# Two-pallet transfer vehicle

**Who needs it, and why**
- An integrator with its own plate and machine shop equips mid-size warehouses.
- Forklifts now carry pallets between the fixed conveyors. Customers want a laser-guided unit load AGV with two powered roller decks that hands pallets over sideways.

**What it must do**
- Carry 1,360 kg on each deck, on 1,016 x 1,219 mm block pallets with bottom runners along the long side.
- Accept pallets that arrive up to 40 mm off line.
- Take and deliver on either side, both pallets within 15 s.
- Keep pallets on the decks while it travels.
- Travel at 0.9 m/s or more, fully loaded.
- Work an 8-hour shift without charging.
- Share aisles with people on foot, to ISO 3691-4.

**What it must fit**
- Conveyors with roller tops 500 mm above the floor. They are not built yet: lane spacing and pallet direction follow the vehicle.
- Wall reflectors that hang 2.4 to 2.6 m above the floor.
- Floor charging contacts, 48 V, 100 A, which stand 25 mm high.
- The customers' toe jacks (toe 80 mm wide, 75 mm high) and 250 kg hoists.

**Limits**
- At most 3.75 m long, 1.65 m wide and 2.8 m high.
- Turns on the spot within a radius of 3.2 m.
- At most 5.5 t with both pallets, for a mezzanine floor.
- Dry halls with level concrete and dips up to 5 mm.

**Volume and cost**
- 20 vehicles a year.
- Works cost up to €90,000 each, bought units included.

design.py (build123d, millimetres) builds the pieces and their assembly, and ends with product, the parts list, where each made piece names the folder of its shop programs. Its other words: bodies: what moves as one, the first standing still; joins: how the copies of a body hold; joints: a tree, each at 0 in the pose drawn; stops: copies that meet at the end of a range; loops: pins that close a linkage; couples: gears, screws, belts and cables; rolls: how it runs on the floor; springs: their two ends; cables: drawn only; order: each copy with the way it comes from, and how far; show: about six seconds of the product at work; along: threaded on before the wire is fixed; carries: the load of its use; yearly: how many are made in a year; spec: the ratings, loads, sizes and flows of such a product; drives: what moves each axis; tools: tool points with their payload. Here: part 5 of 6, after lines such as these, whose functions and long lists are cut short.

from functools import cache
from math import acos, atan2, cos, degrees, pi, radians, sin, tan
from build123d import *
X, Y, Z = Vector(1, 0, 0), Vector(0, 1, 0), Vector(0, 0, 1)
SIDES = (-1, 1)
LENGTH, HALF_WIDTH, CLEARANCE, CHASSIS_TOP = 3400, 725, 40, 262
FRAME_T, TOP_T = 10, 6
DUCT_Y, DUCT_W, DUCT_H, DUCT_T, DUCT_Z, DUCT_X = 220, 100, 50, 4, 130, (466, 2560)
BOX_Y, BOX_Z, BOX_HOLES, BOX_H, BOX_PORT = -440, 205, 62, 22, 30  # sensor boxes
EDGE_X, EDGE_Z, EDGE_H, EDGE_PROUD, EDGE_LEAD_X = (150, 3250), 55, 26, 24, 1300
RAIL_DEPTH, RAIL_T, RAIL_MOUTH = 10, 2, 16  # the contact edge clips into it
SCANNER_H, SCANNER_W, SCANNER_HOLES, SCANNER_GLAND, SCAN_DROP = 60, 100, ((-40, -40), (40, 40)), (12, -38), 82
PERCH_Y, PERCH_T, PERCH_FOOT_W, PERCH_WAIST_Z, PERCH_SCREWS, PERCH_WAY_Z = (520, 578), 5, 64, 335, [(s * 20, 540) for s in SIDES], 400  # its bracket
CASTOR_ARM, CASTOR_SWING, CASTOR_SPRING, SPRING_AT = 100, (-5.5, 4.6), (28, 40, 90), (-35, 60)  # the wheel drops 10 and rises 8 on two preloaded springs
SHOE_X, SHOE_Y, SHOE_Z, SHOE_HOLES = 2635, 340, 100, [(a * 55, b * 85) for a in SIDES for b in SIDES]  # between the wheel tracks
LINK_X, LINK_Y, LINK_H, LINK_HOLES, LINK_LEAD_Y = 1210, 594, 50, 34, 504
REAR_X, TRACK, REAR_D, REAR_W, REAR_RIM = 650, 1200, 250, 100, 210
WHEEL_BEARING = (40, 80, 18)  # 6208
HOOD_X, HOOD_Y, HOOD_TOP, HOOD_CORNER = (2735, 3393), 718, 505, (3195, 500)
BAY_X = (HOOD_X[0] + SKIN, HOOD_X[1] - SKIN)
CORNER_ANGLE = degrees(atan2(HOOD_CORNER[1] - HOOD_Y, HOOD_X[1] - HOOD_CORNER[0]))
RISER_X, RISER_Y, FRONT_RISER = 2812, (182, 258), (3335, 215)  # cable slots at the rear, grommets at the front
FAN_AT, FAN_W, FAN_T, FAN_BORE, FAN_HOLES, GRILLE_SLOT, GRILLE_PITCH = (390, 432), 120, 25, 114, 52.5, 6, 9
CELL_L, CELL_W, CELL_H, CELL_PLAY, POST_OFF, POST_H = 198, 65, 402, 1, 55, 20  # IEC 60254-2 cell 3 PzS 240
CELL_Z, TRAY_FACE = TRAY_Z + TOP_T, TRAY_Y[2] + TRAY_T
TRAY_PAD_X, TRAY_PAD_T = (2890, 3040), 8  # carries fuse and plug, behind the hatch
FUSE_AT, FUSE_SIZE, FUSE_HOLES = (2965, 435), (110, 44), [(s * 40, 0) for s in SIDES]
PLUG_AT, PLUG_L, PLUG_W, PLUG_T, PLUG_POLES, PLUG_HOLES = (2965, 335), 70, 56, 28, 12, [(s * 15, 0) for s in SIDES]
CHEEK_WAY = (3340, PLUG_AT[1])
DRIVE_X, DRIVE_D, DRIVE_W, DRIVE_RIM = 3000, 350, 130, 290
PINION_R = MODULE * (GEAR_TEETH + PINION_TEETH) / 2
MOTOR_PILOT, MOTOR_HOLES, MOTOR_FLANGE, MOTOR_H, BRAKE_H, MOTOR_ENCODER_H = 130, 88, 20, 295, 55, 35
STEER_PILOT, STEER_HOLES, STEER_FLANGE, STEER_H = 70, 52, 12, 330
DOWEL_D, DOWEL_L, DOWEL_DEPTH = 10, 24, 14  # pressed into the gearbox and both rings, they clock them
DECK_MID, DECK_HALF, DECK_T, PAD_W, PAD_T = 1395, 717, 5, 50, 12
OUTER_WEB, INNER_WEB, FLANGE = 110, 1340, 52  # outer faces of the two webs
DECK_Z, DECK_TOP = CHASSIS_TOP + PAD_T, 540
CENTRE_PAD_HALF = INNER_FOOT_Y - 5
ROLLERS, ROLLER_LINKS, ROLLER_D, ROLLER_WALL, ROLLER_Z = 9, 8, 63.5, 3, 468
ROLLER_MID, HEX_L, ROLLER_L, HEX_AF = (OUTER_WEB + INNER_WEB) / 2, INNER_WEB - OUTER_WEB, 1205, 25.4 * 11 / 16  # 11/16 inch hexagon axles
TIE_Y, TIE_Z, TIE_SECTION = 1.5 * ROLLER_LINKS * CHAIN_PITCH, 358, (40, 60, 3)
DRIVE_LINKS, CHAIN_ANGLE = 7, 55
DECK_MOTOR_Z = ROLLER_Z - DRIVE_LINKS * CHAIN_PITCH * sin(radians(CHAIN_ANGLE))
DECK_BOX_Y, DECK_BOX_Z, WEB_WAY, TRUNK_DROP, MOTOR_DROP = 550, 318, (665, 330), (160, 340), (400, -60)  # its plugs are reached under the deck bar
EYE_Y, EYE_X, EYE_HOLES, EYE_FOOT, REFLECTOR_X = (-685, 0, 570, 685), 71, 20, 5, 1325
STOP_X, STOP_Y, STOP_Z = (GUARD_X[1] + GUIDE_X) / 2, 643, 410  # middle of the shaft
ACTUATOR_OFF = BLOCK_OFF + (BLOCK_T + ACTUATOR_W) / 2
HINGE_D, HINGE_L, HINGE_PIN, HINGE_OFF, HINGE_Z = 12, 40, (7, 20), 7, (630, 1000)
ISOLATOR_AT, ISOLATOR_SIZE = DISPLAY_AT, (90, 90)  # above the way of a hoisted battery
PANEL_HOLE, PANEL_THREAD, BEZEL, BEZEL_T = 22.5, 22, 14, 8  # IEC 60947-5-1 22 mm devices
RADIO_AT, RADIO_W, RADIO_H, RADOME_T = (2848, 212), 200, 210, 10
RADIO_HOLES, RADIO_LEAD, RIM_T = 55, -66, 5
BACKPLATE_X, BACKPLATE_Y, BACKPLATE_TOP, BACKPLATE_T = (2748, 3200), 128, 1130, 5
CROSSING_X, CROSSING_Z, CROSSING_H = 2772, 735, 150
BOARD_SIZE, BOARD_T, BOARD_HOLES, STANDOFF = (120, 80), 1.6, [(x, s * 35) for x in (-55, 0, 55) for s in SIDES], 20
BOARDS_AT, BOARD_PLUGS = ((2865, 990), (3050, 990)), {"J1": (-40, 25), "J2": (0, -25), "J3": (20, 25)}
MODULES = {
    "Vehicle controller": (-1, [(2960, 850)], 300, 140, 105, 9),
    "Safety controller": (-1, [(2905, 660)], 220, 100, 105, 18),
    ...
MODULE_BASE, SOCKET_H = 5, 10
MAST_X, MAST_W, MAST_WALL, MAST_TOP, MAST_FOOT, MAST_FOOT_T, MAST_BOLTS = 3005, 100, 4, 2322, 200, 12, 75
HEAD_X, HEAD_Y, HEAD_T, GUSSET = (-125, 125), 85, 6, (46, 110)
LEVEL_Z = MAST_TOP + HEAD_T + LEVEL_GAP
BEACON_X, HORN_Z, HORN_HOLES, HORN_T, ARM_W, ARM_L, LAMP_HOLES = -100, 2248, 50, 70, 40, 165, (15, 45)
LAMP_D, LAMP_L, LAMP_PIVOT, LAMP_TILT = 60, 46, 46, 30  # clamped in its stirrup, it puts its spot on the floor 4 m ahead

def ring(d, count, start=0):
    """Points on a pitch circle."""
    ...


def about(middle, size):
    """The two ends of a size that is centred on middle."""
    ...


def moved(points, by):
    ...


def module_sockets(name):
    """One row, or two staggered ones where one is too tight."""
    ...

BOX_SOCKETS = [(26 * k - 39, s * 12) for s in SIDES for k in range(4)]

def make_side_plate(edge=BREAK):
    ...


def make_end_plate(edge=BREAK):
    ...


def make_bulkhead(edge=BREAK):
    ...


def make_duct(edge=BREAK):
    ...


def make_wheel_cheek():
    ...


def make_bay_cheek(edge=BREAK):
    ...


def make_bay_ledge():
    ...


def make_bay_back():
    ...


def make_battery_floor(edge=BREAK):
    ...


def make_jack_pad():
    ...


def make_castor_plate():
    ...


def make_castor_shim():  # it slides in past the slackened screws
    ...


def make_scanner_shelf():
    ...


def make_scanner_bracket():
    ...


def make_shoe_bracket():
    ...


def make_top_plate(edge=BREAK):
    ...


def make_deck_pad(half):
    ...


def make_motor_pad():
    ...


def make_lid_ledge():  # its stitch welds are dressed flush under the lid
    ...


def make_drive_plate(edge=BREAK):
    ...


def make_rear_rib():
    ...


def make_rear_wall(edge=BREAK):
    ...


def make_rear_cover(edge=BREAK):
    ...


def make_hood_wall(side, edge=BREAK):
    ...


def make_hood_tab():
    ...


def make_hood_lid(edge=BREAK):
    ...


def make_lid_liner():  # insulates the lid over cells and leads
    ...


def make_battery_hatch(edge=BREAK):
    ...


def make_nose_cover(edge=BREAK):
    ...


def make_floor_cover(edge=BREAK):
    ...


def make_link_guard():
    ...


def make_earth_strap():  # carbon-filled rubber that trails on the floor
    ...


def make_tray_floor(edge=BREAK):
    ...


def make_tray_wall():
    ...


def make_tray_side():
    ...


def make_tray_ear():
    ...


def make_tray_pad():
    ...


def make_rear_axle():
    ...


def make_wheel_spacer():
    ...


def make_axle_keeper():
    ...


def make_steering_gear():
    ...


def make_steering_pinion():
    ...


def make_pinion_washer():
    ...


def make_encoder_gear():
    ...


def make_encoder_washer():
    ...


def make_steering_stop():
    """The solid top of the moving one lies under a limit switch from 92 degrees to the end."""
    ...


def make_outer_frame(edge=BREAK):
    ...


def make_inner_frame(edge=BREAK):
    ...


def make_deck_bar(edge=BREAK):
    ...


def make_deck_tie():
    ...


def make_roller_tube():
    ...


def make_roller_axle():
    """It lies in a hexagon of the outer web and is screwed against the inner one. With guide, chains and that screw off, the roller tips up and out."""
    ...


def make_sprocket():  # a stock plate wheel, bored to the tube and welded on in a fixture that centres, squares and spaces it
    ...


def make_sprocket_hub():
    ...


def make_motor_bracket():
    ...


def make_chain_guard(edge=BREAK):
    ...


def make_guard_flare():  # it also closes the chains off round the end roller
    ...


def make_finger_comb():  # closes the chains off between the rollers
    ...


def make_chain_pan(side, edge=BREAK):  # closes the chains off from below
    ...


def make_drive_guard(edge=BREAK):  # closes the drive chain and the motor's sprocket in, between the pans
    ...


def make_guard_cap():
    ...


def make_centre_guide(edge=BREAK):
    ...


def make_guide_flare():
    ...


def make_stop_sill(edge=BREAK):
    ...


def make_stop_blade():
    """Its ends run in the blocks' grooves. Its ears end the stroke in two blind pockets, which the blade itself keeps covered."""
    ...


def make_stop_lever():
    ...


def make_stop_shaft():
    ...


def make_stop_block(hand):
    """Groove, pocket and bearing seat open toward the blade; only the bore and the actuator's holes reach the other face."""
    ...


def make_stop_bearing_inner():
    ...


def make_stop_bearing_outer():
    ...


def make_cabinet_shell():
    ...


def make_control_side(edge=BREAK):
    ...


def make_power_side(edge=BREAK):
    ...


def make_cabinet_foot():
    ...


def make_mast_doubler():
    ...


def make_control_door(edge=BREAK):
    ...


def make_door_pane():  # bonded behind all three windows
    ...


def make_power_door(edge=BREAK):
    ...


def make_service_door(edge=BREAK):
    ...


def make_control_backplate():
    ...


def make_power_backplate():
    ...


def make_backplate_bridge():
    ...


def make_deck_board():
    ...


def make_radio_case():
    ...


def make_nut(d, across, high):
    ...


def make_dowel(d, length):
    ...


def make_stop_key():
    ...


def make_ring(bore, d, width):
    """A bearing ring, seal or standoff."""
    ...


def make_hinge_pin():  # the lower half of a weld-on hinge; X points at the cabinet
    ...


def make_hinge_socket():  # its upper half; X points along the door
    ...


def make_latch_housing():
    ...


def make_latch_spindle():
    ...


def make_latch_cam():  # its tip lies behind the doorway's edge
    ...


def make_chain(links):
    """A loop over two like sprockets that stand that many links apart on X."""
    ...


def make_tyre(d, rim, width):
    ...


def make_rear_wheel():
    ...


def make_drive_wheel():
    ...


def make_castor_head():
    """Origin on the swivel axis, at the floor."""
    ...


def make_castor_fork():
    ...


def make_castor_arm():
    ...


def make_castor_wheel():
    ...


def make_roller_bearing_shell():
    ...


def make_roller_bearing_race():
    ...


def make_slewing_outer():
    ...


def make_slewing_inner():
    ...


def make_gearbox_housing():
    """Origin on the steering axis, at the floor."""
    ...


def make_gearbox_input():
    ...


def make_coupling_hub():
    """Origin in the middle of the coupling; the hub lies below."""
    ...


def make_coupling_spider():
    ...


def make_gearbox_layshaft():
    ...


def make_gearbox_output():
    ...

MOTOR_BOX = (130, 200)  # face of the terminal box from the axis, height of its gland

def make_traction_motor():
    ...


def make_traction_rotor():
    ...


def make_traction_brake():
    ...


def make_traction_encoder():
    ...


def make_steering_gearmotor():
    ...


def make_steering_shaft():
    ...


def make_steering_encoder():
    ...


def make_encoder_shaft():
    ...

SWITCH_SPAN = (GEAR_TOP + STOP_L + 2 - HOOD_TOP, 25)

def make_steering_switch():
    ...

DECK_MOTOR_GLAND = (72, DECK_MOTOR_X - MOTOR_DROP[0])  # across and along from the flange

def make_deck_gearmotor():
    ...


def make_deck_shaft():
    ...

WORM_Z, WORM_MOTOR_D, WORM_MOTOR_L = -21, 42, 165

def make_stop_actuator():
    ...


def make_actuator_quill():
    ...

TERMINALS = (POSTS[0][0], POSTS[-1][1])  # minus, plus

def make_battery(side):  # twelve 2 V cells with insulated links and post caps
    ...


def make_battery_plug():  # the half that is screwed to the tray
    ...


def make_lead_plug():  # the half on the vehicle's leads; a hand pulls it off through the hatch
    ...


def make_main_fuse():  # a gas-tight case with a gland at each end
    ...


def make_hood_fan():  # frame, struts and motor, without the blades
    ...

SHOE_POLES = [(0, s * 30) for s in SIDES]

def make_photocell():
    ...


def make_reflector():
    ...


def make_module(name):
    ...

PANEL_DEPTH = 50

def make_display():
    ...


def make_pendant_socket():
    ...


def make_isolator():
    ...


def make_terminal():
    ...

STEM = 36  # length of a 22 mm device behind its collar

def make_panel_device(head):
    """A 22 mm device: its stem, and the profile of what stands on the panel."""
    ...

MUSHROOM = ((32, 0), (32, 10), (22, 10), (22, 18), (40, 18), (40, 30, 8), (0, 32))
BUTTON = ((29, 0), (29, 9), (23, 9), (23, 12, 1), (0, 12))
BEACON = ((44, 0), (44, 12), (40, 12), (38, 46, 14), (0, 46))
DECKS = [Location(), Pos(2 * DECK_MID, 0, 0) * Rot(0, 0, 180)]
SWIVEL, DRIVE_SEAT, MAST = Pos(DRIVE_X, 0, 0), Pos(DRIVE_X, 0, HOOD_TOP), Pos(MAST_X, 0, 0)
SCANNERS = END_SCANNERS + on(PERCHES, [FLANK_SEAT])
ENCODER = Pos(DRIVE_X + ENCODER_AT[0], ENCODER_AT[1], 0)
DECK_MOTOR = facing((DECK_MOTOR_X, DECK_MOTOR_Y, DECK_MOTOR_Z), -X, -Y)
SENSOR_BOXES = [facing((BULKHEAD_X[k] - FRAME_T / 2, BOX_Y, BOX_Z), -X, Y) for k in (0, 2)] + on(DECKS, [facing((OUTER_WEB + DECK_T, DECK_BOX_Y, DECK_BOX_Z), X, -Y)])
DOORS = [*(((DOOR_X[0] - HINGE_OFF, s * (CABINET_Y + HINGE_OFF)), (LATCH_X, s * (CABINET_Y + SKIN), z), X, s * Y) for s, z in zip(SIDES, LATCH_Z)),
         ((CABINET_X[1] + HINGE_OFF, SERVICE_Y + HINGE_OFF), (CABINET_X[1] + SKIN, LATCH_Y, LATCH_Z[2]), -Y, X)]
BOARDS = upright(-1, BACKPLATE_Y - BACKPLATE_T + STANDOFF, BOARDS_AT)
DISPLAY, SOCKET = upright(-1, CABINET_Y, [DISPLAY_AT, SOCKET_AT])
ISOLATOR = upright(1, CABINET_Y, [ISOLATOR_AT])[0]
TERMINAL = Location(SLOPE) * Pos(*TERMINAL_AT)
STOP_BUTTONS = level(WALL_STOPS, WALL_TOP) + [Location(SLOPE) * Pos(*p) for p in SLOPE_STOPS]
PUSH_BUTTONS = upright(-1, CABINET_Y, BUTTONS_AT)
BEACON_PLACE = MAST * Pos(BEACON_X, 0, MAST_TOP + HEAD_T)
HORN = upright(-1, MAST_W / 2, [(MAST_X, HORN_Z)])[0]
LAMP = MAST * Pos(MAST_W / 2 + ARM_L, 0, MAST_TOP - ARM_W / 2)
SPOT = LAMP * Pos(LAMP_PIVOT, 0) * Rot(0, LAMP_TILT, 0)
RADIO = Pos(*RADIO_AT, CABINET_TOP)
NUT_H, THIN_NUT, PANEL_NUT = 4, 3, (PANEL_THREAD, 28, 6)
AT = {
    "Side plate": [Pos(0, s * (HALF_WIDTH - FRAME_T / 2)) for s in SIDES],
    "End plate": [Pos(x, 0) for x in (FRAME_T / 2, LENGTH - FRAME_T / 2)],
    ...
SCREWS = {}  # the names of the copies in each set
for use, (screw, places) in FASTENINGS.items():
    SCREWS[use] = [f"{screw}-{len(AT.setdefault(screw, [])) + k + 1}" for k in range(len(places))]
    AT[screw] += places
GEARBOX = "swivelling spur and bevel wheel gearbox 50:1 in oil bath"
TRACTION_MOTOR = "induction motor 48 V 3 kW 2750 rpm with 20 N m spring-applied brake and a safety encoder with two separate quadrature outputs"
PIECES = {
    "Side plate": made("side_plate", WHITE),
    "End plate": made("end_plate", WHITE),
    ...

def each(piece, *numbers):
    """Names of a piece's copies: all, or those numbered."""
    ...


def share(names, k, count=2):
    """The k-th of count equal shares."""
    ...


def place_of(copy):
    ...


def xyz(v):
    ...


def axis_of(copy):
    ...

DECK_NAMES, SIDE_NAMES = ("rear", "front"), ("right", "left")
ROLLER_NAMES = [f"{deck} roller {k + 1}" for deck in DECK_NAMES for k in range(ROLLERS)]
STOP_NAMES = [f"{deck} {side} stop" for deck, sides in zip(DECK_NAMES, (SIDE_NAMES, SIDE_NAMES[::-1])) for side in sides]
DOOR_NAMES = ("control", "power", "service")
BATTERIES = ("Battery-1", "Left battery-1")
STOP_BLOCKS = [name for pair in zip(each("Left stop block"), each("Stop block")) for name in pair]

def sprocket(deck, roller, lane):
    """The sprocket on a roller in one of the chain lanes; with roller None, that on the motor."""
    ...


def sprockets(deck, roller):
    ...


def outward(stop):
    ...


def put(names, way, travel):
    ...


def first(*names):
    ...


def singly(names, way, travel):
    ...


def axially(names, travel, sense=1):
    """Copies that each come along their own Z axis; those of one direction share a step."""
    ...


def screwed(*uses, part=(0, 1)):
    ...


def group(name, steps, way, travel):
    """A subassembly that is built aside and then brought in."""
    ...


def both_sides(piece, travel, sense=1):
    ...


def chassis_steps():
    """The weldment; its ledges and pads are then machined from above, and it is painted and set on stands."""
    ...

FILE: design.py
def rear_wheel_steps(k):
    steps = [*first(f"Rear wheel-{k + 1}", f"Rear tyre-{k + 1}"), *put([f"Rear axle-{k + 1}"], Y, 160)]
    for end in (2 * k + 1, 2 * k + 2):
        steps += axially([f"Wheel bearing inner-{end}", f"Wheel bearing outer-{end}"], 70) + axially([f"Wheel spacer-{end}"], 50)
    return group(f"{SIDE_NAMES[k]} wheel set", steps, -Z, 260)


def drive_steps():
    gearbox = [name for piece, entry in PIECES.items() if entry.get("bought") == GEARBOX for name in each(piece)]
    motor = [*first(*(f"{piece}-1" for piece, entry in PIECES.items() if entry.get("bought") == TRACTION_MOTOR)), *put(["Coupling hub-2"], -Z, 40), *screwed("couplings", part=(1, 2))]
    slewing = [*first("Slewing inner ring-1", "Slewing outer ring-1"), *put(["Ring dowel-1"], -Z, 40), *put(["Ring dowel-2"], Z, 40)]  # each ring lies on the press's table for its dowel
    swivel = [
        *first(*gearbox), *put(["Drive wheel-1", "Drive tyre-1"], -Y, 170), *screwed("drive wheel"), *put(["Gear dowel-1"], Z, 40), *put(["Steering gear-1"], Z, 90), *screwed("steering gear"),
        *put(["Steering stop-1"], Z, 50), *screwed("moving stop"),
        *put(["Coupling hub-1"], Z, 40), *screwed("couplings", part=(0, 2)), *put(["Coupling spider-1"], Z, 30),
        *group("slewing ring with dowels", slewing, Z, 80), *screwed("inner ring"),
    ]
    encoder = [*first("Steering encoder-1", "Encoder shaft-1"), *singly(["Encoder gear-1", "Encoder washer-1"], -Z, 50), *screwed("encoder gear")]
    plate = [*first("Drive plate-1"), *both_sides("Lid ledge", 20)]
    return [
        *put(each("Plate dowel"), Z, 50), *group("drive plate with ledges", plate, Z, 50), *screwed("drive plate"),
        *put(each("Steering stop", 2, 3), -Z, 460), *screwed("fixed stops"), *group("swivel", swivel, -Z, 500), *screwed("outer ring"),
        *group("angle encoder", encoder, -Z, 500), *screwed("encoder"), *group("motor with hub", motor, Z, 100), *screwed("traction motor"),
        *put(["Steering gearmotor-1", "Steering shaft-1"], Z, 120), *screwed("steering motor"),
        *({"put": [name], "path": [xyz(-40 * Z), xyz(-150 * Y), xyz(-380 * Z)]} for name in ("Steering pinion-1", "Pinion washer-1")), *screwed("pinion"),
        *put(each("Steering limit switch"), Z, 60), *put(each("Switch nut"), Z, 40),
    ]


def deck_motor_steps(k):
    out = axis_of(f"Deck gearmotor-{k + 1}")
    hub = [*first(f"Sprocket hub-{k + 1}"), *put([sprocket(k, None, 2)], out, 50)]
    steps = [
        *first(f"Motor bracket-{k + 1}"), *put([f"Deck gearmotor-{k + 1}", f"Deck motor shaft-{k + 1}"], -out, 80), *screwed("deck motors", part=(k, 2)),
        *group(f"{DECK_NAMES[k]} drive sprocket", hub, out, 60), *screwed("hubs", part=(k, 2)),
    ]
    return group(f"{DECK_NAMES[k]} deck drive", steps, Z, 450)


def roller_steps(k, inward):
    steps = [*first(f"Roller tube-{k + 1}"), *singly(sprockets(*divmod(k, ROLLERS))[::-1], -inward, 100)]
    for end in (2 * k + 1, 2 * k + 2):
        steps += axially([f"Roller bearing shell-{end}", f"Roller bearing race-{end}"], 40, -1)
    return group(f"{ROLLER_NAMES[k]} set", steps, Z, 140)


def stop_steps(k, inward):
    """A load stop is built as one unit, pushed up through its sill and screwed to the deck bar."""
    shaft = [*first(f"Stop shaft-{k + 1}"), *(step for lever in share(each("Stop lever"), k, 4) for step in put([lever], (place_of(lever).position - place_of(f"Stop shaft-{k + 1}").position).normalized(), 120))]
    steps = [*first(f"Stop blade-{k + 1}"), *group(f"{STOP_NAMES[k]} shaft", shaft, -outward(k), 40)]
    for number in (2 * k + 1, 2 * k + 2):
        rings = [f"Stop bearing inner-{number}", f"Stop bearing outer-{number}"]
        steps += group(f"stop bearing {number}", [*first(STOP_BLOCKS[number - 1]), *axially(rings, 40)], -axis_of(rings[0]), 80)
    steps += [*put([f"Stop key-{k + 1}"], Z, 30), *put([f"Stop actuator-{k + 1}", f"Actuator quill-{k + 1}"], inward, 60), *screwed("actuators", part=(k, 4))]
    return [*group(f"{STOP_NAMES[k]} unit", steps, -Z, 220), *screwed("stop blocks", part=(k, 4))]


def deck_steps(k):
    """A deck is built on the bench and slung by its two ties. It lifts off again with its guard, its drive chain, eight bolts and one plug undone."""
    inward, mine = (X, -X)[k], lambda piece: share(each(piece), k)
    guide = [*first(f"Centre guide-{k + 1}"), *put(mine("Guide flare"), -Z, 50)]
    bench = [
        *first(f"Outer frame-{k + 1}"), *axially(mine("Clinch nut M8"), 20), *put(mine("Deck tie"), inward, 50), *put(mine("Inner frame"), inward, 50),
        *(step for name in mine("Deck bar") for step in put([name], Y if place_of(name).position.Y > 0 else -Y, 30)), *put(mine("Stop sill"), Z, 80),
        *({"put": mine(pan), "path": [xyz(inward.cross(Z) * s * 76), xyz(160 * Z)]} for pan, s in zip(("Chain pan", "Left chain pan"), SIDES)),
        *screwed("pans", part=(k, 2)), *put(mine("Drive guard"), -Z, 180), *screwed("drive guards", part=(k, 2)),
        *(step for roller in range(k * ROLLERS, (k + 1) * ROLLERS) for step in roller_steps(roller, inward) + put([f"Roller axle-{roller + 1}"], -inward, HEX_L + 60)),
        *screwed("roller axles", part=(k, 2)),
        {"put": mine("Roller chain"), "in_place": "wound"},  # each chain is laid round its sprockets open and closed by a connecting link
        *stop_steps(2 * k, inward), *stop_steps(2 * k + 1, inward),
        *axially(mine("Tie grommet") + mine("Tube grommet") + mine("Web grommet"), 20), *put([f"Sensor box-{k + 3}"], inward, 60), *screwed("deck boxes", part=(k, 2)),
        *group(f"{DECK_NAMES[k]} guide", guide, Z, 60), *screwed("guides", part=(k, 2)), *put(mine("Reflector"), Z, 30), *screwed("reflectors", part=(k, 2)),
    ]
    guard = [*first(f"Chain guard-{k + 1}"), *put(mine("Guard flare"), -Z, 120), *put(mine("Guard cap"), -Z, 60), *put(mine("Finger comb"), -Z, 140), *screwed("combs", part=(k, 2))]
    return [
        *group(f"{DECK_NAMES[k]} deck frame", bench, Z, 450), *screwed("decks", part=(k, 2)), {"put": mine("Drive chain"), "in_place": "wound"},
        *group(f"{DECK_NAMES[k]} guard", guard, Z, 200), *screwed("guards", part=(k, 2)), *put(mine("Photocell"), Z, 30), *screwed("photocells", part=(k, 2)),
    ]


def castor_steps(k):
    unit = [f"Castor {piece}-{k + 1}" for piece in ("head", "fork", "arm", "wheel")] + share(each("Castor spring"), k)
    return [*singly(share(each("Castor shim"), k)[::-1], -Z, 240), *put(unit, -Z, 240)]


def flank_scanner_steps(k):
    steps = [*first(f"Scanner bracket-{k + 1}"), *axially([f"Bracket grommet-{k + 1}"], 20), *put([f"Safety scanner-{k + 3}", f"Scanner head-{k + 3}"], Plane(SCANNERS[k + 2]).y_dir, 130), *screwed("flank scanners", part=(k, 2))]
    return group(f"{SIDE_NAMES[k]} scanner", steps, Z, 200)


def from_below(name, inward=None):
    """A nut, cam or pane is brought up through the open foot of the cabinet."""
    return {"put": [name], "path": [xyz((inward or axis_of(name)) * 45), xyz(Y * place_of(name).position.Y * -0.4), xyz(-700 * Z)]}


def door_steps(k):
    """A door is dropped onto its pins and given its latch."""
    name, out = DOOR_NAMES[k], DOORS[k][3]
    return [
        {"group": f"{name} door leaf", "steps": [*first(f"{name.title()} door-1"), *put(share(each("Hinge socket"), k, 3), out, 20)]},
        {"put": [f"@{name} door leaf"], "path": [xyz(Z * (HINGE_PIN[1] + 2)), xyz(out * 30)]}, *(from_below(pane, -out) for pane in each("Door pane")[k:]),
        *put([f"Latch housing-{k + 1}", f"Latch spindle-{k + 1}"], out, 40), from_below(f"Latch nut-{k + 1}"), from_below(f"Latch cam-{k + 1}", -out), from_below(SCREWS["latches"][k]),
    ]


def cabinet_steps():
    modules = {s: [name for piece, m in MODULES.items() if m[0] == s for name in each(piece)] for s in SIDES}
    case = [
        *first("Cabinet shell-1"), *put(["Mast doubler-1"], -Y, 700), *put(["Control side-1"], -Y, 30), *put(["Power side-1"], Y, 30), *put(each("Cabinet foot"), -Z, 30),
        *put(["Radio case-1"], Z, 30), *put(["Radio rim-1"], Z, 30), *(step for k in range(3) for step in put(share(each("Hinge pin"), k, 3), DOORS[k][3], 20)),
        *door_steps(0), *door_steps(1), *door_steps(2), *axially(["Display-1", "Pendant socket-1", "Isolator-1", "Touch terminal-1"], 90), *screwed("bezels"),
        *axially(each("Stop button", 3, 4) + each("Push button"), 60), *map(from_below, each("Panel nut", *range(3, 9))),
    ]
    return [
        *put(each("Riser grommet"), Z, 40), *put(["Control backplate-1", "Power backplate-1"], Z, 420), *screwed("backplates"), *put(each("Backplate bridge"), Z, 30), *screwed("bridges"),
        *put(each("Board standoff"), -Y, 40), *put(each("Deck board"), -Y, 40), *screwed("boards"), *put(modules[-1], -Y, 100), *put(modules[1], Y, 100), *screwed("modules"),
        *group("cabinet", case, Z, 700), *screwed("cabinet"), *put(["Roof grommet-1"], Z, 250), *put(["Radio-1"], Z, 250), *screwed("radio"), *put(["Radome-1"], Z, 30), *screwed("radome"),
    ]


def mast_steps():
    weldment = [
        *first("Mast tube-1"), *put(["Mast foot-1"], -Z, 30), *put(each("Mast gusset", 1, 2, 3, 4), Z, 30), *put(["Mast arm-1"], X, 30), *put(each("Mast gusset", 5, 6), -X, 30), *put(["Mast head-1"], Z, 30),
    ]
    scanner = [*first("Levelling plate-1"), *put(["Navigation scanner-1"], Z, 30), *screwed("navigator")]
    return [
        *group("mast", weldment, Z, 300), *screwed("mast"), *axially(each("Mast grommet"), ARM_L + 20), *put(["Plate grommet-3"], Z, 20), *put(["Horn-1"], -Y, 50), *screwed("horn"), *put(["Warning lamp-1", "Lamp stirrup-1"], X, 80), *screwed("lamp", "lamp pivot"), *put(["Beacon-1"], Z, 60), *axially(["Panel nut-9"], 45),
        *put(each("Levelling stud"), Z, 40), *put(each("Levelling nut", 1, 2, 3), Z, 40), *put(each("Levelling nut", 4, 5, 6), Z, 40), *group("navigator", scanner, Z, 60), *put(each("Levelling nut", 7, 8, 9), Z, 40),
    ]


def battery_steps(k):
    """A tray is hoisted in and out by its two ears, with the lid off and its plug pulled."""
    out, n = SIDES[k] * Y, k + 1
    steps = [
        *first(f"Tray floor-{n}"), *singly([f"Tray wall-{n}", f"Tray side-{n}"], Z, 420), *put(share(each("Tray ear"), k), Z, 100), *put([f"Tray pad-{n}"], out, 20), *put([BATTERIES[k]], Z, 430),
        *put([f"Main fuse-{n}"], out, 20), *put([f"Battery plug-{n}", f"Lead plug-{n}"], out, 20), *screwed("fuses", "plugs", part=(k, 2)),
    ]
    name = f"{SIDE_NAMES[k]} battery"
    return [{"group": name, "steps": steps}, {"put": [f"@{name}"], "path": [xyz(5 * Z), xyz(6 * out), xyz(460 * Z), xyz(420 * out)]}]


def lid_steps(k):
    return group(f"{SIDE_NAMES[k]} lid", [*first(f"Hood lid-{k + 1}"), *put([f"Lid liner-{k + 1}"], -Z, 10)], Z, 10)


ORDER = [
    *chassis_steps(), *rear_wheel_steps(0), *rear_wheel_steps(1), *put(each("Axle keeper"), -Z, 120), *screwed("keepers"), *drive_steps(),
    *castor_steps(0), *castor_steps(1), *screwed("castors"),
    *(step for k in (1, 2) for step in put([f"Safety scanner-{k}", f"Scanner head-{k}"], -Z, 220)), *screwed("end scanners"),
    *put(["Charging shoe-1", *each("Shoe contact")], -Z, 100), *screwed("shoe"), *put(["Antistatic strap-1"], -X, 30), *screwed("strap"),
    *put(each("Sensor box", 1, 2), -X, 60), *screwed("chassis boxes"), *both_sides("Edge rail", 30), *screwed("edges"), *both_sides("Contact edge", 30), *axially(each("Cheek grommet"), 30),
    {"put": each("Plate grommet", 1, 2), "path": [[0, 0, 20], [-60, 0, 0]]}, *put(each("Stop button", 1, 2), Z, 60), *axially(each("Panel nut", 1, 2), 45), *put(["Rear cover-1"], -X, 30), *screwed("rear cover"),
    *put(each("Floor cover"), Z, 450), *screwed("floor covers"), *axially(each("Floor grommet") + each("Trunk grommet"), 20), *put(each("Link guard"), Z, 60), *screwed("link guards"), *put(each("Station link"), Z, 130), *screwed("links"),
    *flank_scanner_steps(0), *flank_scanner_steps(1), *screwed("scanner brackets"), *deck_motor_steps(0), *deck_motor_steps(1), *screwed("motor brackets"), *deck_steps(0), *deck_steps(1), *cabinet_steps(), *mast_steps(),
    *put(each("Hood fan"), -X, 40), *screwed("fans"), *battery_steps(0), *battery_steps(1), *screwed("trays"), *lid_steps(0), *lid_steps(1), *screwed("lids"), *both_sides("Battery hatch", 30), *screwed("hatches"), *put(["Nose cover-1"], X, 30), *screwed("nose"),
]


# ---------------------------------------------------------------- cables

POWER, SIGNAL, SAFE, PLUS, MINUS = "#d9661f rubber", "#3a3c3e rubber", "#6f6838 rubber", "#a3201a rubber", "black rubber"
LOW_LANE, MID_LANE, HIGH_LANE, ROOF_LANE = 555, 735, 900, 1150  # heights at which cables run along the backplates
DUCT_LANE, FRONT_WAY = DUCT_Z + 11, BACKPLATE_X[1] + 16
REAR_RISER = (RISER_X - 45, RISER_X - 17)


def cable(d, finish, *points):
    """A cable along straight runs between points, its corners bent at 3.4 diameters where the runs allow."""
    points = [Vector(p) for p in points]
    ways = [(b - a).normalized() for a, b in zip(points, points[1:])]
    runs = [(b - a).length for a, b in zip(points, points[1:])]
    needs = [0, *(3.4 * d * tan(radians(u.get_angle(v)) / 2) for u, v in zip(ways, ways[1:])), 0]
    fits = [min(1, (run - 1) / (a + b or 1)) for run, a, b in zip(runs, needs, needs[1:])]
    through = [(points[0], ways[0])]
    for k in range(1, len(points) - 1):
        if back := needs[k] * min(fits[k - 1:k + 1]):
            through += [(points[k] - ways[k - 1] * back, ways[k - 1]), (points[k] + ways[k] * back, ways[k])]
    return {"d": d, "finish": finish, "through": [["frame", xyz(p), xyz(way)] for p, way in [*through, (points[-1], ways[-1])]]}


def point(place, *local):
    return (place * Pos(*local)).position


def socket(module, k, copy=0):
    side, centres, _, _, depth, _ = MODULES[module]
    (x, z), (u, v) = centres[copy], module_sockets(module)[k]
    return Vector(x + u, side * (BACKPLATE_Y + depth + SOCKET_H), z + v)


def board_plug(board, name):
    return point(BOARDS[board], *BOARD_PLUGS[name], BOARD_T)


def into(end, y, lane):
    """The last points of a cable that comes along a lane, y from the middle, to a socket."""
    y *= 1 if end.Y > 0 else -1
    return [(end.X, y, lane), (end.X, y, end.Z), end]


def jumper(d, finish, a, b, y, lane=None):
    """A cable between two sockets of one backplate."""
    if lane is None:
        return cable(d, finish, *into(a, y, 0)[:0:-1], *into(b, y, 0)[1:])
    return cable(d, finish, *into(a, y, lane)[::-1], *into(b, y, lane))


def slot_lane(k):
    """Height of the k-th cable in the backplates' slots, and the plane in which it runs along them."""
    return CROSSING_Z - 60 + 12 * k, 266 + 4 * k

def crossing(a, b, k):
    """A cable from a socket of the control side to one of the power side."""
    z, y = slot_lane(k)
    return cable(6, SIGNAL, *into(a, y, z)[::-1], (CROSSING_X, -y, z), (CROSSING_X, y, z), *into(b, y, z))


def from_motor(start, end, k):
    """A cable from the back of the traction motor to a socket of the control side."""
    (z, y), x = slot_lane(k), CROSSING_X + 140 - 9 * k
    return cable(6, SAFE, start, (x, 0, start.Z), (x, 0, z), (CROSSING_X, 0, z), (CROSSING_X, -y, z), *into(end, y, z))


def riser(x, y, z, end, plane, lane):
    """From a lane of the chassis up through the drive plate to a socket."""
    side = 1 if y > 0 else -1
    jog = [(x, y, HOOD_TOP + 70), (x, side * plane, HOOD_TOP + 170), (x, side * plane, lane)] if lane > MID_LANE else [(x, y, lane)]
    return [(x, y, z), *jog, *into(end, plane, lane)]


def box_socket(box, k, out=0):
    return point(SENSOR_BOXES[box], *BOX_SOCKETS[k], BOX_PORT + out)


def box_trunk(box, out=0):
    return point(SENSOR_BOXES[box], BOX_HOLES + 8 + out, 0, BOX_H / 2)


def deck_cables(k):
    deck, box = DECKS[k], 2 + k
    local = lambda p: point(deck.inverse(), *p)
    ways = moved(ring(22, 6, 30), WEB_WAY)  # six leads side by side in the web's grommet

    def through_web(x, way, number):
        (y, z), end = ways[way], local(box_socket(box, number))
        turn = end.X + 19 + 7 * (number % 4)
        return [(x, y, z), (turn, y, z), (turn, end.Y, end.Z), end]

    laid = [(4.5, [(EYE_X, y, DECK_TOP), (EYE_X, y, ways[way][1]), *through_web(EYE_X, way, number)[y > WEB_WAY[0]:]]) for y, way, number in zip(EYE_Y, (4, 3, 2, 0), (7, 6, 2, 0))]
    channel = OUTER_WEB - 18
    for s, way, number in zip(SIDES, (5, 1), (4, 1)):
        x, end, z = STOP_X + ACTUATOR_OFF, s * (STOP_Y - WORM_MOTOR_L), STOP_Z + WORM_Z
        tie = [(x, end, z), (x, end - s * 50, z), (x, s * (TIE_Y + 80), TIE_Z), (x, s * TIE_Y, TIE_Z), (channel, s * TIE_Y, TIE_Z)]
        laid.append((5, [*tie, *through_web(channel, way, number)]))
    cables = [cable(d, SIGNAL, *(point(deck, *p) for p in points)) for d, points in laid]
    trunk = [box_trunk(box), box_trunk(box, 30), point(deck, TRUNK_DROP[0], TRUNK_DROP[1] + 50, DECK_BOX_Z), point(deck, *TRUNK_DROP, DECK_BOX_Z)]
    gland = [point(deck * DECK_MOTOR, DECK_MOTOR_GLAND[0], 0, DECK_MOTOR_GLAND[1]), point(deck, *MOTOR_DROP, DECK_MOTOR_Z)]
    z, signal_y, power_y = (DUCT_LANE, 200)[k], (-211, -194)[k], (246, 211)[k]
    run = [(trunk[-1].X, trunk[-1].Y, z), (trunk[-1].X, signal_y, z), *riser(REAR_RISER[k], signal_y, z, board_plug(k, "J2"), 296 + 9 * k, HIGH_LANE - 14 * k)]
    feed = [(gland[-1].X, gland[-1].Y, z), (gland[-1].X, power_y, z), *riser(REAR_RISER[0], power_y, z, socket("Motor controller", 5, k), 250 + 14 * k, MID_LANE - 14 * k - 14)]
    return [*cables, cable(8, SIGNAL, *trunk, *run), cable(11, POWER, *gland, *feed)]


def chassis_cables():
    glands = [point(at, 0, -SCANNER_W / 2 - SCANNER_GLAND[0], SCANNER_GLAND[1]) for at in SCANNERS]
    start, end = glands[0], box_socket(0, 4)
    cables = [cable(6, SAFE, start, (start.X, end.Y, start.Z), (end.X - 160, end.Y, start.Z), (end.X - 60, end.Y, end.Z), end)]
    start, (x, y), lane = glands[1], (FRONT_RISER[0] - 9, 12 - FRONT_RISER[1]), LOW_LANE + 26
    cables.append(cable(6, SAFE, start, (start.X, -100, start.Z), (x, y, start.Z), (x, y, lane), (FRONT_WAY, -288, lane), *into(socket("Safety controller", 14), 288, lane)))
    for s, button, number in zip(SIDES, STOP_BUTTONS, (0, 3)):
        start, end = point(button, 0, 0, -STEM), box_socket(0, number)
        cables.append(cable(5, SAFE, start, (start.X, start.Y, end.Z), (200, start.Y, end.Z), (200, end.Y, end.Z), end))
        end = box_socket(1, number)
        cables.append(cable(5, SAFE, (EDGE_LEAD_X, s * (HALF_WIDTH + RAIL_DEPTH - RAIL_T - 2.5), EDGE_Z), (EDGE_LEAD_X, s * 670, EDGE_Z), (EDGE_LEAD_X, s * 670, end.Z), (EDGE_LEAD_X, end.Y, end.Z), end))
    for k, deck in enumerate(DECKS):  # a link's and a flank scanner's lead share a grommet
        top, low = CHASSIS_TOP + 28, CHASSIS_TOP + 38
        link = [point(deck, LINK_X, y, top) for y in (25 - LINK_Y, -LINK_LEAD_Y - 5)]
        behind = [(DECK_MID, -PERCH_Y[1] - 11, PERCH_WAY_Z), (DECK_MID, -548, PERCH_WAY_Z), (DECK_MID, -548, low), (INNER_WEB - 40, -548, low), (LINK_X, 5 - LINK_LEAD_Y, low)]
        scanner = [glands[2 + k], *(point(deck, *p) for p in behind)]
        for lead, d, finish, number, off in ((link, 5, SIGNAL, 5 + k, 0), (scanner, 6, SAFE, 4 + 3 * k, 20)):
            end, (x, y, _) = box_socket(1, number), lead[-1]
            z, turn = DUCT_Z + DUCT_H + 14 + off / 2, LINK_X + 40 + off
            across = [(x, y, z), (x, off, z), (DECK_MID + 80, off, 160), (turn, off, 160), (turn, -120, end.Z)] if k else [(x, y, end.Z - 12 + off)]
            cables.append(cable(d, finish, *lead, *across, (turn if k else x + 80, end.Y, end.Z), end))
    for box, y, x in ((0, -246, REAR_RISER[0]), (1, -229, REAR_RISER[1])):
        start = box_trunk(box)
        down = [(start.X, y, BOX_Z), (start.X + 100, y, BOX_Z), (start.X + 240, y, DUCT_LANE)]
        cables.append(cable(8, SAFE, start, *down, *riser(x, y, DUCT_LANE, socket("Safety controller", 8 + box), 274 + 10 * box, LOW_LANE + 12 * box)))
    return cables


def sockets(module, copy=0):
    return [socket(module, k, copy) for k in range(MODULES[module][5])]


def battery_lead(side, pole):
    """From the plus (1) or minus (-1) pole of a tray's plug, along the hood's wall and through the cheek."""
    y, z, x = TRAY_FACE + TRAY_PAD_T + PLUG_T / 2, PLUG_AT[1] + pole * PLUG_POLES, CHEEK_WAY[0] + 8 * pole
    bend = HOOD_CORNER[0] + 3
    return [(PLUG_AT[0] + 1.5 * PLUG_L, side * y, z), (bend, side * y, z), (x, side * (y + (x - bend) * tan(radians(CORNER_ANGLE))), CHEEK_WAY[1] + 8 * pole)]


def tray_cables():
    cables, z, y = [], CELL_Z + CELL_H + POST_H, TRAY_FACE + TRAY_PAD_T + PLUG_T / 2
    (minus, plus), back, (rear, front) = TERMINALS, PLUG_AT[0] - PLUG_L / 2, about(FUSE_AT[0], FUSE_SIZE[0])
    low, high = about(PLUG_AT[1], 2 * PLUG_POLES)
    for s in SIDES:
        cables += [
            cable(12, MINUS, (minus.X, s * (minus.Y + 12), z), (minus.X, s * y, z), (minus.X, s * y, low), (back, s * y, low)),
            cable(12, PLUS, (plus.X, s * (plus.Y + 12), z), (plus.X, s * y, z), (front + 40, s * y, FUSE_AT[1]), (front, s * y, FUSE_AT[1])),
            cable(12, PLUS, (rear, s * y, FUSE_AT[1]), (rear - 45, s * y, FUSE_AT[1]), (rear - 45, s * y, high), (back, s * y, high)),
        ]
    return cables


def power_cables():
    branch, fuse, precharge, traction, safety = map(sockets, ("Branch fuses", "Charge fuse", "Precharge unit", "Traction controller", "Safety controller"))
    charge, second, main = (sockets("Contactor", copy) for copy in range(3))
    small = [sockets("Motor controller", copy) for copy in range(3)]
    switch = [point(ISOLATOR, s * 18, BEZEL - ISOLATOR_SIZE[1] / 2, -35) for s in SIDES]
    stud = switch[0] - Y * 12  # the charge lead's lug lies beside the battery's, on the same stud
    box = DRIVE_SEAT.position + Vector(MOTOR_BOX[0], 0, MOTOR_BOX[1])
    brake, sensor, steer = (DRIVE_SEAT.position + Vector(*p) for p in ((-75, 0, MOTOR_H + 20), (35, 0, MOTOR_H + BRAKE_H + 18), (PINION_R, 0, STEER_H)))
    shoe = [Vector(SHOE_X, SHOE_Y + v, SHOE_Z + FRAME_T + 8) for _, v in SHOE_POLES]
    right_minus, right_plus, left_minus, left_plus = (battery_lead(s, pole) for s in SIDES for pole in SIDES)
    (x0, _, z0), (x1, _, z1), y = right_minus[-1], right_plus[-1], FRONT_RISER[1]
    return [
        cable(12, PLUS, *right_plus, (x1, -120, z1), (x0, 120, z0), *left_minus[::-1]),
        cable(12, PLUS, *left_plus, (x1, y, z1), (x1, y, 780), (switch[0].X, switch[0].Y, 900), switch[0]),
        cable(12, MINUS, *right_minus, (x0, -y - 7, z0), (x0, -y - 7, 920), (x0, 150, 920), (FRONT_WAY, 266, 920), *into(traction[6], 266, 920)),
        cable(12, PLUS, switch[1], (switch[1].X, switch[1].Y, MID_LANE + 40), (main[4].X, switch[1].Y, MID_LANE - 40), *into(main[4], switch[1].Y, 0)[1:]),
        jumper(12, PLUS, main[0], second[0], 256),
        jumper(12, PLUS, second[4], traction[5], 284),
        jumper(6, PLUS, second[2], precharge[1], 232),
        cable(10, PLUS, shoe[1], (SHOE_X, shoe[1].Y, 186), (SHOE_X, 196, 186), *riser(REAR_RISER[1], 196, 186, charge[4], 248, LOW_LANE)),
        cable(10, MINUS, shoe[0], (SHOE_X, shoe[0].Y, 162), (SHOE_X, 230, 162), *riser(REAR_RISER[1], 230, 162, traction[3], 300, HIGH_LANE)),
        jumper(10, PLUS, charge[0], fuse[0], 252),
        cable(10, PLUS, fuse[1], (fuse[1].X, 222, fuse[1].Z), (3130, 222, fuse[1].Z), (stud.X, 196, 1010), (stud.X, 196, 925), (stud.X, stud.Y, 925), stud),
        jumper(8, PLUS, main[2], branch[4], 240),
        jumper(9, POWER, traction[1], branch[1], 240),
        jumper(9, POWER, branch[0], small[0][3], 232),
        jumper(9, POWER, small[0][4], small[1][3], 236),
        jumper(9, POWER, small[1][4], small[2][3], 236),
        jumper(5, SIGNAL, traction[0], small[0][0], 230),
        jumper(5, SIGNAL, small[0][1], small[1][0], 222, 860),
        jumper(5, SIGNAL, small[1][1], small[2][0], 222, 860),
        cable(16, POWER, box, (FRONT_WAY + 2, 0, box.Z), (FRONT_WAY + 2, 268, box.Z), (FRONT_WAY + 2, 268, 860), *into(traction[4], 268, 860)),
        cable(6, SIGNAL, sensor, (FRONT_WAY + 6, 0, sensor.Z), (FRONT_WAY + 6, 240, sensor.Z), (FRONT_WAY + 6, 240, traction[7].Z), (traction[7].X, 240, traction[7].Z), traction[7]),
        cable(11, POWER, steer, (steer.X, 0, 890), (steer.X, 288, 890), *into(small[2][5], 288, 890)),
        cable(5, SIGNAL, steer - X * 25, (steer.X - 25, 0, 858), (steer.X - 25, 222, 858), *into(small[2][1], 222, 858)),
        crossing(socket("Vehicle controller", 0), traction[0], 0),
        crossing(socket("Converter", 0), branch[3], 1),
        crossing(socket("Stop converter", 0), branch[2], 2),
        crossing(safety[17], charge[1], 3),
        *(crossing(safety[1 + k], end, 4 + k) for k, end in enumerate((small[0][2], traction[2], main[1], second[1], precharge[0]))),
        from_motor(brake, safety[6], 9),
        from_motor(sensor - X * 70, safety[7], 10),
    ]


def fan_cable(side, end):
    """From a hood's fan, beside the battery's leads through the cheek and the drive plate, to the IO module."""
    x, z, y, top = CHEEK_WAY[0] - 9, CHEEK_WAY[1] + 9, FAN_AT[0] - FAN_W / 2 + 2, FAN_AT[1] - FAN_HOLES + 10
    rise, lane, plane = (FRONT_RISER[0] + 2 - 9 * side, side * (FRONT_RISER[1] + 11)), LOW_LANE + 41 - 4 * side, 296 - 3 * side
    below = [(BAY_X[1] - FAN_T, side * y, top), (x, side * y, top), (x, side * y, z), (x, side * 250, z), (x, side * 250, 410), (*rise, 455), (*rise, lane)]
    across = [(3364, 150, lane), (3364, -plane, lane)] if side > 0 else [(rise[0], -plane, lane)]
    return cable(4, SIGNAL, *below, *across, *into(end, plane, lane))


def control_cables():
    vehicle, safety, io, converter, stop_supply = map(sockets, ("Vehicle controller", "Safety controller", "IO module", "Converter", "Stop converter"))

    def from_roof(x, y, end, plane, lane=ROOF_LANE):
        return [(x, y, lane), (x, -plane, lane), *into(end, plane, lane)]

    scanner, horn, lamp, beacon = MAST.position + Z * (LEVEL_Z + HEAD_T), HORN.position, LAMP.position, point(BEACON_PLACE, 0, 0, -STEM)
    radio, terminal = point(RADIO, 0, -32, 25), [point(TERMINAL, 0, 0, z) for z in (-12, -50)]
    stops = [[point(at, 0, 0, -STEM - out) for out in (0, 24)] for at in STOP_BUTTONS[2:]]
    stems = [point(at, 0, 0, -STEM) for at in PUSH_BUTTONS]
    screen, pendant = (point(at, 0, 0, -PANEL_DEPTH) for at in (DISPLAY, SOCKET))
    angle = point(ENCODER, 0, 0, HOOD_TOP + 14)
    near, far = (point(at, 0, 0, SWITCH_SPAN[1]) for at in AT["Steering limit switch"][::-1])
    return [
        fan_cable(-1, io[9]),
        fan_cable(1, io[0]),
        jumper(6, SIGNAL, vehicle[3], safety[0], 276, MID_LANE + 22),
        jumper(6, SIGNAL, vehicle[4], io[1], 282, MID_LANE + 12),
        *(jumper(6, SIGNAL, board_plug(k, "J3"), io[2 + k], 266 + 7 * k) for k in range(2)),
        *(jumper(6, POWER, stop_supply[1 + k], board_plug(k, "J1"), 232 + 10 * k) for k in range(2)),
        *(jumper(6, POWER, converter[1 + k], end, 265 + 14 * k) for k, end in enumerate((vehicle[1], safety[10], io[8]))),
        cable(7, SIGNAL, scanner, (MAST_X, 0, ROOF_LANE), (MAST_X, -270, ROOF_LANE), (MAST_X, -270, 1050), *into(vehicle[5], 270, 930)),
        cable(5, SIGNAL, horn, (MAST_X, -14, HORN_Z), (MAST_X, -14, ROOF_LANE + 9), (MAST_X, -280, ROOF_LANE + 9), *into(io[4], 280, ROOF_LANE + 9)),
        cable(5, SIGNAL, *(point(SPOT, -LAMP_L / 2 - out, 0, -14) for out in (0, 7)), lamp - X * 10, (MAST_X + 14, 0, lamp.Z), *from_roof(MAST_X + 14, 0, io[5], 288)),
        cable(5, SIGNAL, beacon, (beacon.X, 0, HORN_Z), (MAST_X - 14, 0, HORN_Z), *from_roof(MAST_X - 14, 0, io[6], 296)),
        cable(6, SIGNAL, radio, (radio.X, RADIO_AT[1] + RADIO_LEAD, radio.Z), *from_roof(radio.X, RADIO_AT[1] + RADIO_LEAD, vehicle[2], 284)),
        cable(6, SIGNAL, *terminal, (terminal[1].X, -235, terminal[1].Z), (BACKPLATE_X[1] - 20, -304, terminal[1].Z), *into(vehicle[6], 304, terminal[1].Z)),
        cable(6, SIGNAL, screen, (screen.X, -246, screen.Z), (screen.X, -246, 868), (BACKPLATE_X[1] - 20, -268, 868), *into(vehicle[7], 268, 868)),
        cable(6, SIGNAL, pendant, (pendant.X, -240, pendant.Z), (FRONT_WAY + 20, -240, pendant.Z), (BACKPLATE_X[1] - 20, -290, 768), *into(vehicle[8], 290, 768)),
        cable(6, SAFE, angle, (angle.X, angle.Y, LOW_LANE + 55), (angle.X, -278, LOW_LANE + 55), *into(safety[11], 278, LOW_LANE + 55)),
        *(cable(4, SIGNAL, a + X * 5, a + Vector(5, 16, 0), b + Vector(-5, 16, 0), b - X * 5) for a, b in zip(stems, stems[1:])),
        cable(4, SIGNAL, stems[0] - X * 5, stems[0] + Vector(-5, 20, 0), (io[7].X, -264, io[7].Z), io[7]),
        cable(5, SAFE, *stops[0], (stops[0][1].X, stops[0][1].Y, MID_LANE - 20), *into(safety[16], -stops[0][1].Y, MID_LANE - 20)),
        cable(5, SAFE, *stops[1], (FRONT_WAY + 4, 240, 1070), (FRONT_WAY + 4, -225, 1070), (FRONT_WAY - 40, -296, 1070), (FRONT_WAY - 40, -296, MID_LANE - 10), *into(safety[15], 296, MID_LANE - 10)),
        cable(4, SAFE, near, (near.X, near.Y, LOW_LANE - 6), *into(safety[12], 262, LOW_LANE - 6)),
        cable(4, SAFE, far, (far.X, far.Y, LOW_LANE - 8), (FRONT_WAY - 8, far.Y, LOW_LANE - 8), (FRONT_WAY - 8, -270, LOW_LANE - 8), *into(safety[13], 270, LOW_LANE - 8)),
    ]


CABLES = [*deck_cables(0), *deck_cables(1), *chassis_cables(), *tray_cables(), *power_cables(), *control_cables()]


if __name__ == "__main__":
    assembly = Compound(children=[
        *[at * make_side_plate() for at in AT["Side plate"]],  # Side plate
        *[at * make_end_plate() for at in AT["End plate"]],  # End plate
        *[at * make_bulkhead() for at in AT["Bulkhead"]],  # Bulkhead
        *[at * make_duct() for at in AT["Cable duct"]],  # Cable duct
        *[at * make_wheel_cheek() for at in AT["Wheel cheek"]],  # Wheel cheek
        *[at * make_bay_cheek() for at in AT["Bay cheek"]],  # Bay cheek
        *[at * make_bay_ledge() for at in AT["Bay ledge"]],  # Bay ledge
        *[at * make_dowel(DOWEL_D, DOWEL_L) for at in AT["Plate dowel"]],  # Plate dowel
        *[at * make_bay_back() for at in AT["Bay back"]],  # Bay back
        *[at * make_battery_floor() for at in AT["Battery floor"]],  # Battery floor
        *[at * make_jack_pad() for at in AT["Jack pad"]],  # Jack pad
        *[at * make_castor_plate() for at in AT["Castor plate"]],  # Castor plate
        *[at * make_castor_shim() for at in AT["Castor shim"]],  # Castor shim
        *[at * make_castor_head() for at in AT["Castor head"]],  # Castor head
        *[at * make_castor_fork() for at in AT["Castor fork"]],  # Castor fork
        *[at * make_castor_arm() for at in AT["Castor arm"]],  # Castor arm
        *[at * make_ring(*CASTOR_SPRING) for at in AT["Castor spring"]],  # Castor spring
        *[at * make_castor_wheel() for at in AT["Castor wheel"]],  # Castor wheel
        *[at * make_scanner_shelf() for at in AT["Scanner shelf"]],  # Scanner shelf
        *[at * make_scanner_bracket() for at in AT["Scanner bracket"]],  # Scanner bracket
        *[at * make_shoe_bracket() for at in AT["Shoe bracket"]],  # Shoe bracket
        *[at * make_top_plate() for at in AT["Top plate"]],  # Top plate
        *[at * make_deck_pad(DECK_HALF) for at in AT["Deck pad"]],  # Deck pad
        *[at * make_deck_pad(CENTRE_PAD_HALF) for at in AT["Centre pad"]],  # Centre pad
        *[at * make_motor_pad() for at in AT["Motor pad"]],  # Motor pad
        *[at * make_lid_ledge() for at in AT["Lid ledge"]],  # Lid ledge
        *[at * make_drive_plate() for at in AT["Drive plate"]],  # Drive plate
        *[at * make_rear_rib() for at in AT["Rear rib"]],  # Rear rib
        *[at * make_rear_wall() for at in AT["Rear wall"]],  # Rear wall
        *[at * make_rear_cover() for at in AT["Rear cover"]],  # Rear cover
        *[at * make_hood_wall(-1) for at in AT["Hood wall"]],  # Hood wall
        *[at * make_hood_wall(1) for at in AT["Left hood wall"]],  # Left hood wall
        *[at * make_hood_fan() for at in AT["Hood fan"]],  # Hood fan
        *[at * make_hood_tab() for at in AT["Hood tab"]],  # Hood tab
        *[at * make_hood_lid() for at in AT["Hood lid"]],  # Hood lid
        *[at * make_lid_liner() for at in AT["Lid liner"]],  # Lid liner
        *[at * make_battery_hatch() for at in AT["Battery hatch"]],  # Battery hatch
        *[at * make_nose_cover() for at in AT["Nose cover"]],  # Nose cover
        *[at * make_floor_cover() for at in AT["Floor cover"]],  # Floor cover
        *[at * make_link_guard() for at in AT["Link guard"]],  # Link guard
        *[at * make_earth_strap() for at in AT["Antistatic strap"]],  # Antistatic strap
        *[at * make_tray_floor() for at in AT["Tray floor"]],  # Tray floor
        *[at * make_tray_wall() for at in AT["Tray wall"]],  # Tray wall
        *[at * make_tray_side() for at in AT["Tray side"]],  # Tray side
        *[at * make_tray_ear() for at in AT["Tray ear"]],  # Tray ear
        *[at * make_tray_pad() for at in AT["Tray pad"]],  # Tray pad
        *[at * make_battery(-1) for at in AT["Battery"]],  # Battery
        *[at * make_battery(1) for at in AT["Left battery"]],  # Left battery
        *[at * make_battery_plug() for at in AT["Battery plug"]],  # Battery plug
        *[at * make_lead_plug() for at in AT["Lead plug"]],  # Lead plug
        *[at * make_main_fuse() for at in AT["Main fuse"]],  # Main fuse
        *[at * make_rear_axle() for at in AT["Rear axle"]],  # Rear axle
        *[at * make_rear_wheel() for at in AT["Rear wheel"]],  # Rear wheel
        *[at * make_tyre(REAR_D, REAR_RIM, REAR_W) for at in AT["Rear tyre"]],  # Rear tyre
        *[at * make_ring(WHEEL_BEARING[0], 59.9, WHEEL_BEARING[2]) for at in AT["Wheel bearing inner"]],  # Wheel bearing inner
        *[at * make_ring(60.1, *WHEEL_BEARING[1:]) for at in AT["Wheel bearing outer"]],  # Wheel bearing outer
        *[at * make_wheel_spacer() for at in AT["Wheel spacer"]],  # Wheel spacer
        *[at * make_axle_keeper() for at in AT["Axle keeper"]],  # Axle keeper
        *[at * make_slewing_outer() for at in AT["Slewing outer ring"]],  # Slewing outer ring
        *[at * make_slewing_inner() for at in AT["Slewing inner ring"]],  # Slewing inner ring
        *[at * make_steering_gear() for at in AT["Steering gear"]],  # Steering gear
        *[at * make_dowel(DOWEL_D, DOWEL_L) for at in AT["Gear dowel"]],  # Gear dowel
        *[at * make_dowel(DOWEL_D, DOWEL_L) for at in AT["Ring dowel"]],  # Ring dowel
        *[at * make_steering_stop() for at in AT["Steering stop"]],  # Steering stop
        *[at * make_gearbox_housing() for at in AT["Gearbox housing"]],  # Gearbox housing
        *[at * make_gearbox_input() for at in AT["Gearbox input pinion"]],  # Gearbox input pinion
        *[at * make_gearbox_layshaft() for at in AT["Gearbox layshaft"]],  # Gearbox layshaft
        *[at * make_gearbox_output() for at in AT["Gearbox wheel shaft"]],  # Gearbox wheel shaft
        *[at * make_ring(20.1, 42, 12) for at in AT["Pinion foot bearing"]],  # Pinion foot bearing
        *[at * make_ring(40.1, 68, 15) for at in AT["Pinion neck bearing"]],  # Pinion neck bearing
        *[at * make_ring(30.1, 62, 16) for at in AT["Layshaft bearing"]],  # Layshaft bearing
        *[at * make_ring(50.1, 90, 22) for at in AT["Taper roller bearing"]],  # Taper roller bearing
        *[at * make_ring(50.1, 90, 10) for at in AT["Wheel shaft seal"]],  # Wheel shaft seal
        *[at * make_drive_wheel() for at in AT["Drive wheel"]],  # Drive wheel
        *[at * make_tyre(DRIVE_D, DRIVE_RIM, DRIVE_W) for at in AT["Drive tyre"]],  # Drive tyre
        *[at * make_traction_motor() for at in AT["Traction motor"]],  # Traction motor
        *[at * make_traction_rotor() for at in AT["Traction rotor"]],  # Traction rotor
        *[at * make_coupling_hub() for at in AT["Coupling hub"]],  # Coupling hub
        *[at * make_coupling_spider() for at in AT["Coupling spider"]],  # Coupling spider
        *[at * make_traction_brake() for at in AT["Traction brake"]],  # Traction brake
        *[at * make_ring(25, 120, 11.4) for at in AT["Brake disc"]],  # Brake disc
        *[at * make_traction_encoder() for at in AT["Traction encoder"]],  # Traction encoder
        *[at * make_ring(12, 48, 4) for at in AT["Encoder disc"]],  # Encoder disc
        *[at * make_steering_gearmotor() for at in AT["Steering gearmotor"]],  # Steering gearmotor
        *[at * make_steering_shaft() for at in AT["Steering shaft"]],  # Steering shaft
        *[at * make_steering_pinion() for at in AT["Steering pinion"]],  # Steering pinion
        *[at * make_pinion_washer() for at in AT["Pinion washer"]],  # Pinion washer
        *[at * make_steering_encoder() for at in AT["Steering encoder"]],  # Steering encoder
        *[at * make_encoder_shaft() for at in AT["Encoder shaft"]],  # Encoder shaft
        *[at * make_encoder_gear() for at in AT["Encoder gear"]],  # Encoder gear
        *[at * make_encoder_washer() for at in AT["Encoder washer"]],  # Encoder washer
        *[at * make_steering_switch() for at in AT["Steering limit switch"]],  # Steering limit switch
        *[at * make_nut(12, 17, NUT_H) for at in AT["Switch nut"]],  # Switch nut
        *[at * make_outer_frame() for at in AT["Outer frame"]],  # Outer frame
        *[at * make_inner_frame() for at in AT["Inner frame"]],  # Inner frame
        *[at * make_deck_bar() for at in AT["Deck bar"]],  # Deck bar
        *[at * make_deck_tie() for at in AT["Deck tie"]],  # Deck tie
        *[at * make_stop_sill() for at in AT["Stop sill"]],  # Stop sill
        *[at * make_roller_tube() for at in AT["Roller tube"]],  # Roller tube
        *[at * make_roller_axle() for at in AT["Roller axle"]],  # Roller axle
        *[at * make_roller_bearing_shell() for at in AT["Roller bearing shell"]],  # Roller bearing shell
        *[at * make_roller_bearing_race() for at in AT["Roller bearing race"]],  # Roller bearing race
        *[at * make_sprocket() for at in AT["Sprocket"]],  # Sprocket
        *[at * make_chain(ROLLER_LINKS) for at in AT["Roller chain"]],  # Roller chain
        *[at * make_chain(DRIVE_LINKS) for at in AT["Drive chain"]],  # Drive chain
        *[at * make_motor_bracket() for at in AT["Motor bracket"]],  # Motor bracket
        *[at * make_deck_gearmotor() for at in AT["Deck gearmotor"]],  # Deck gearmotor
        *[at * make_deck_shaft() for at in AT["Deck motor shaft"]],  # Deck motor shaft
        *[at * make_sprocket_hub() for at in AT["Sprocket hub"]],  # Sprocket hub
        *[at * make_chain_guard() for at in AT["Chain guard"]],  # Chain guard
        *[at * make_guard_flare() for at in AT["Guard flare"]],  # Guard flare
        *[at * make_guard_cap() for at in AT["Guard cap"]],  # Guard cap
        *[at * make_finger_comb() for at in AT["Finger comb"]],  # Finger comb
        *[at * make_chain_pan(-1) for at in AT["Chain pan"]],  # Chain pan
        *[at * make_chain_pan(1) for at in AT["Left chain pan"]],  # Left chain pan
        *[at * make_drive_guard() for at in AT["Drive guard"]],  # Drive guard
        *[at * make_centre_guide() for at in AT["Centre guide"]],  # Centre guide
        *[at * make_guide_flare() for at in AT["Guide flare"]],  # Guide flare
        *[at * make_photocell() for at in AT["Photocell"]],  # Photocell
        *[at * make_reflector() for at in AT["Reflector"]],  # Reflector
        *[at * make_stop_blade() for at in AT["Stop blade"]],  # Stop blade
        *[at * make_stop_shaft() for at in AT["Stop shaft"]],  # Stop shaft
        *[at * make_stop_lever() for at in AT["Stop lever"]],  # Stop lever
        *[at * make_stop_key() for at in AT["Stop key"]],  # Stop key
        *[at * make_stop_block(1) for at in AT["Stop block"]],  # Stop block
        *[at * make_stop_block(-1) for at in AT["Left stop block"]],  # Left stop block
        *[at * make_stop_bearing_inner() for at in AT["Stop bearing inner"]],  # Stop bearing inner
        *[at * make_stop_bearing_outer() for at in AT["Stop bearing outer"]],  # Stop bearing outer
        *[at * make_stop_actuator() for at in AT["Stop actuator"]],  # Stop actuator
        *[at * make_actuator_quill() for at in AT["Actuator quill"]],  # Actuator quill
        *[at * make_cabinet_shell() for at in AT["Cabinet shell"]],  # Cabinet shell
        *[at * make_control_side() for at in AT["Control side"]],  # Control side
        *[at * make_power_side() for at in AT["Power side"]],  # Power side
        *[at * make_cabinet_foot() for at in AT["Cabinet foot"]],  # Cabinet foot
        *[at * make_mast_doubler() for at in AT["Mast doubler"]],  # Mast doubler
        *[at * make_control_door() for at in AT["Control door"]],  # Control door
        *[at * make_power_door() for at in AT["Power door"]],  # Power door
        *[at * make_service_door() for at in AT["Service door"]],  # Service door
        *[at * make_door_pane() for at in AT["Door pane"]],  # Door pane
        *[at * make_hinge_pin() for at in AT["Hinge pin"]],  # Hinge pin
        *[at * make_hinge_socket() for at in AT["Hinge socket"]],  # Hinge socket
        *[at * make_latch_housing() for at in AT["Latch housing"]],  # Latch housing
        *[at * make_latch_spindle() for at in AT["Latch spindle"]],  # Latch spindle
        *[at * make_latch_cam() for at in AT["Latch cam"]],  # Latch cam
        *[at * make_nut(*PANEL_NUT) for at in AT["Latch nut"]],  # Latch nut
        *[at * make_control_backplate() for at in AT["Control backplate"]],  # Control backplate
        *[at * make_power_backplate() for at in AT["Power backplate"]],  # Power backplate
        *[at * make_backplate_bridge() for at in AT["Backplate bridge"]],  # Backplate bridge
        *[at * make_deck_board() for at in AT["Deck board"]],  # Deck board
        *[at * make_ring(3, 4.2, STANDOFF) for at in AT["Board standoff"]],  # Board standoff
        *[at * make_module("Vehicle controller") for at in AT["Vehicle controller"]],  # Vehicle controller
        *[at * make_module("Safety controller") for at in AT["Safety controller"]],  # Safety controller
        *[at * make_module("IO module") for at in AT["IO module"]],  # IO module
        *[at * make_module("Traction controller") for at in AT["Traction controller"]],  # Traction controller
        *[at * make_module("Motor controller") for at in AT["Motor controller"]],  # Motor controller
        *[at * make_module("Contactor") for at in AT["Contactor"]],  # Contactor
        *[at * make_module("Precharge unit") for at in AT["Precharge unit"]],  # Precharge unit
        *[at * make_module("Charge fuse") for at in AT["Charge fuse"]],  # Charge fuse
        *[at * make_module("Branch fuses") for at in AT["Branch fuses"]],  # Branch fuses
        *[at * make_module("Converter") for at in AT["Converter"]],  # Converter
        *[at * make_module("Stop converter") for at in AT["Stop converter"]],  # Stop converter
        *[at * make_display() for at in AT["Display"]],  # Display

        *[at * make_pendant_socket() for at in AT["Pendant socket"]],  # Pendant socket
        *[at * make_isolator() for at in AT["Isolator"]],  # Isolator
        *[at * make_terminal() for at in AT["Touch terminal"]],  # Touch terminal
        *[at * make_panel_device(MUSHROOM) for at in AT["Stop button"]],  # Stop button
        *[at * make_panel_device(BUTTON) for at in AT["Push button"]],  # Push button
        *[at * make_panel_device(BEACON) for at in AT["Beacon"]],  # Beacon
        *[at * make_nut(*PANEL_NUT) for at in AT["Panel nut"]],  # Panel nut
        *[at * make_radio_case() for at in AT["Radio case"]],  # Radio case
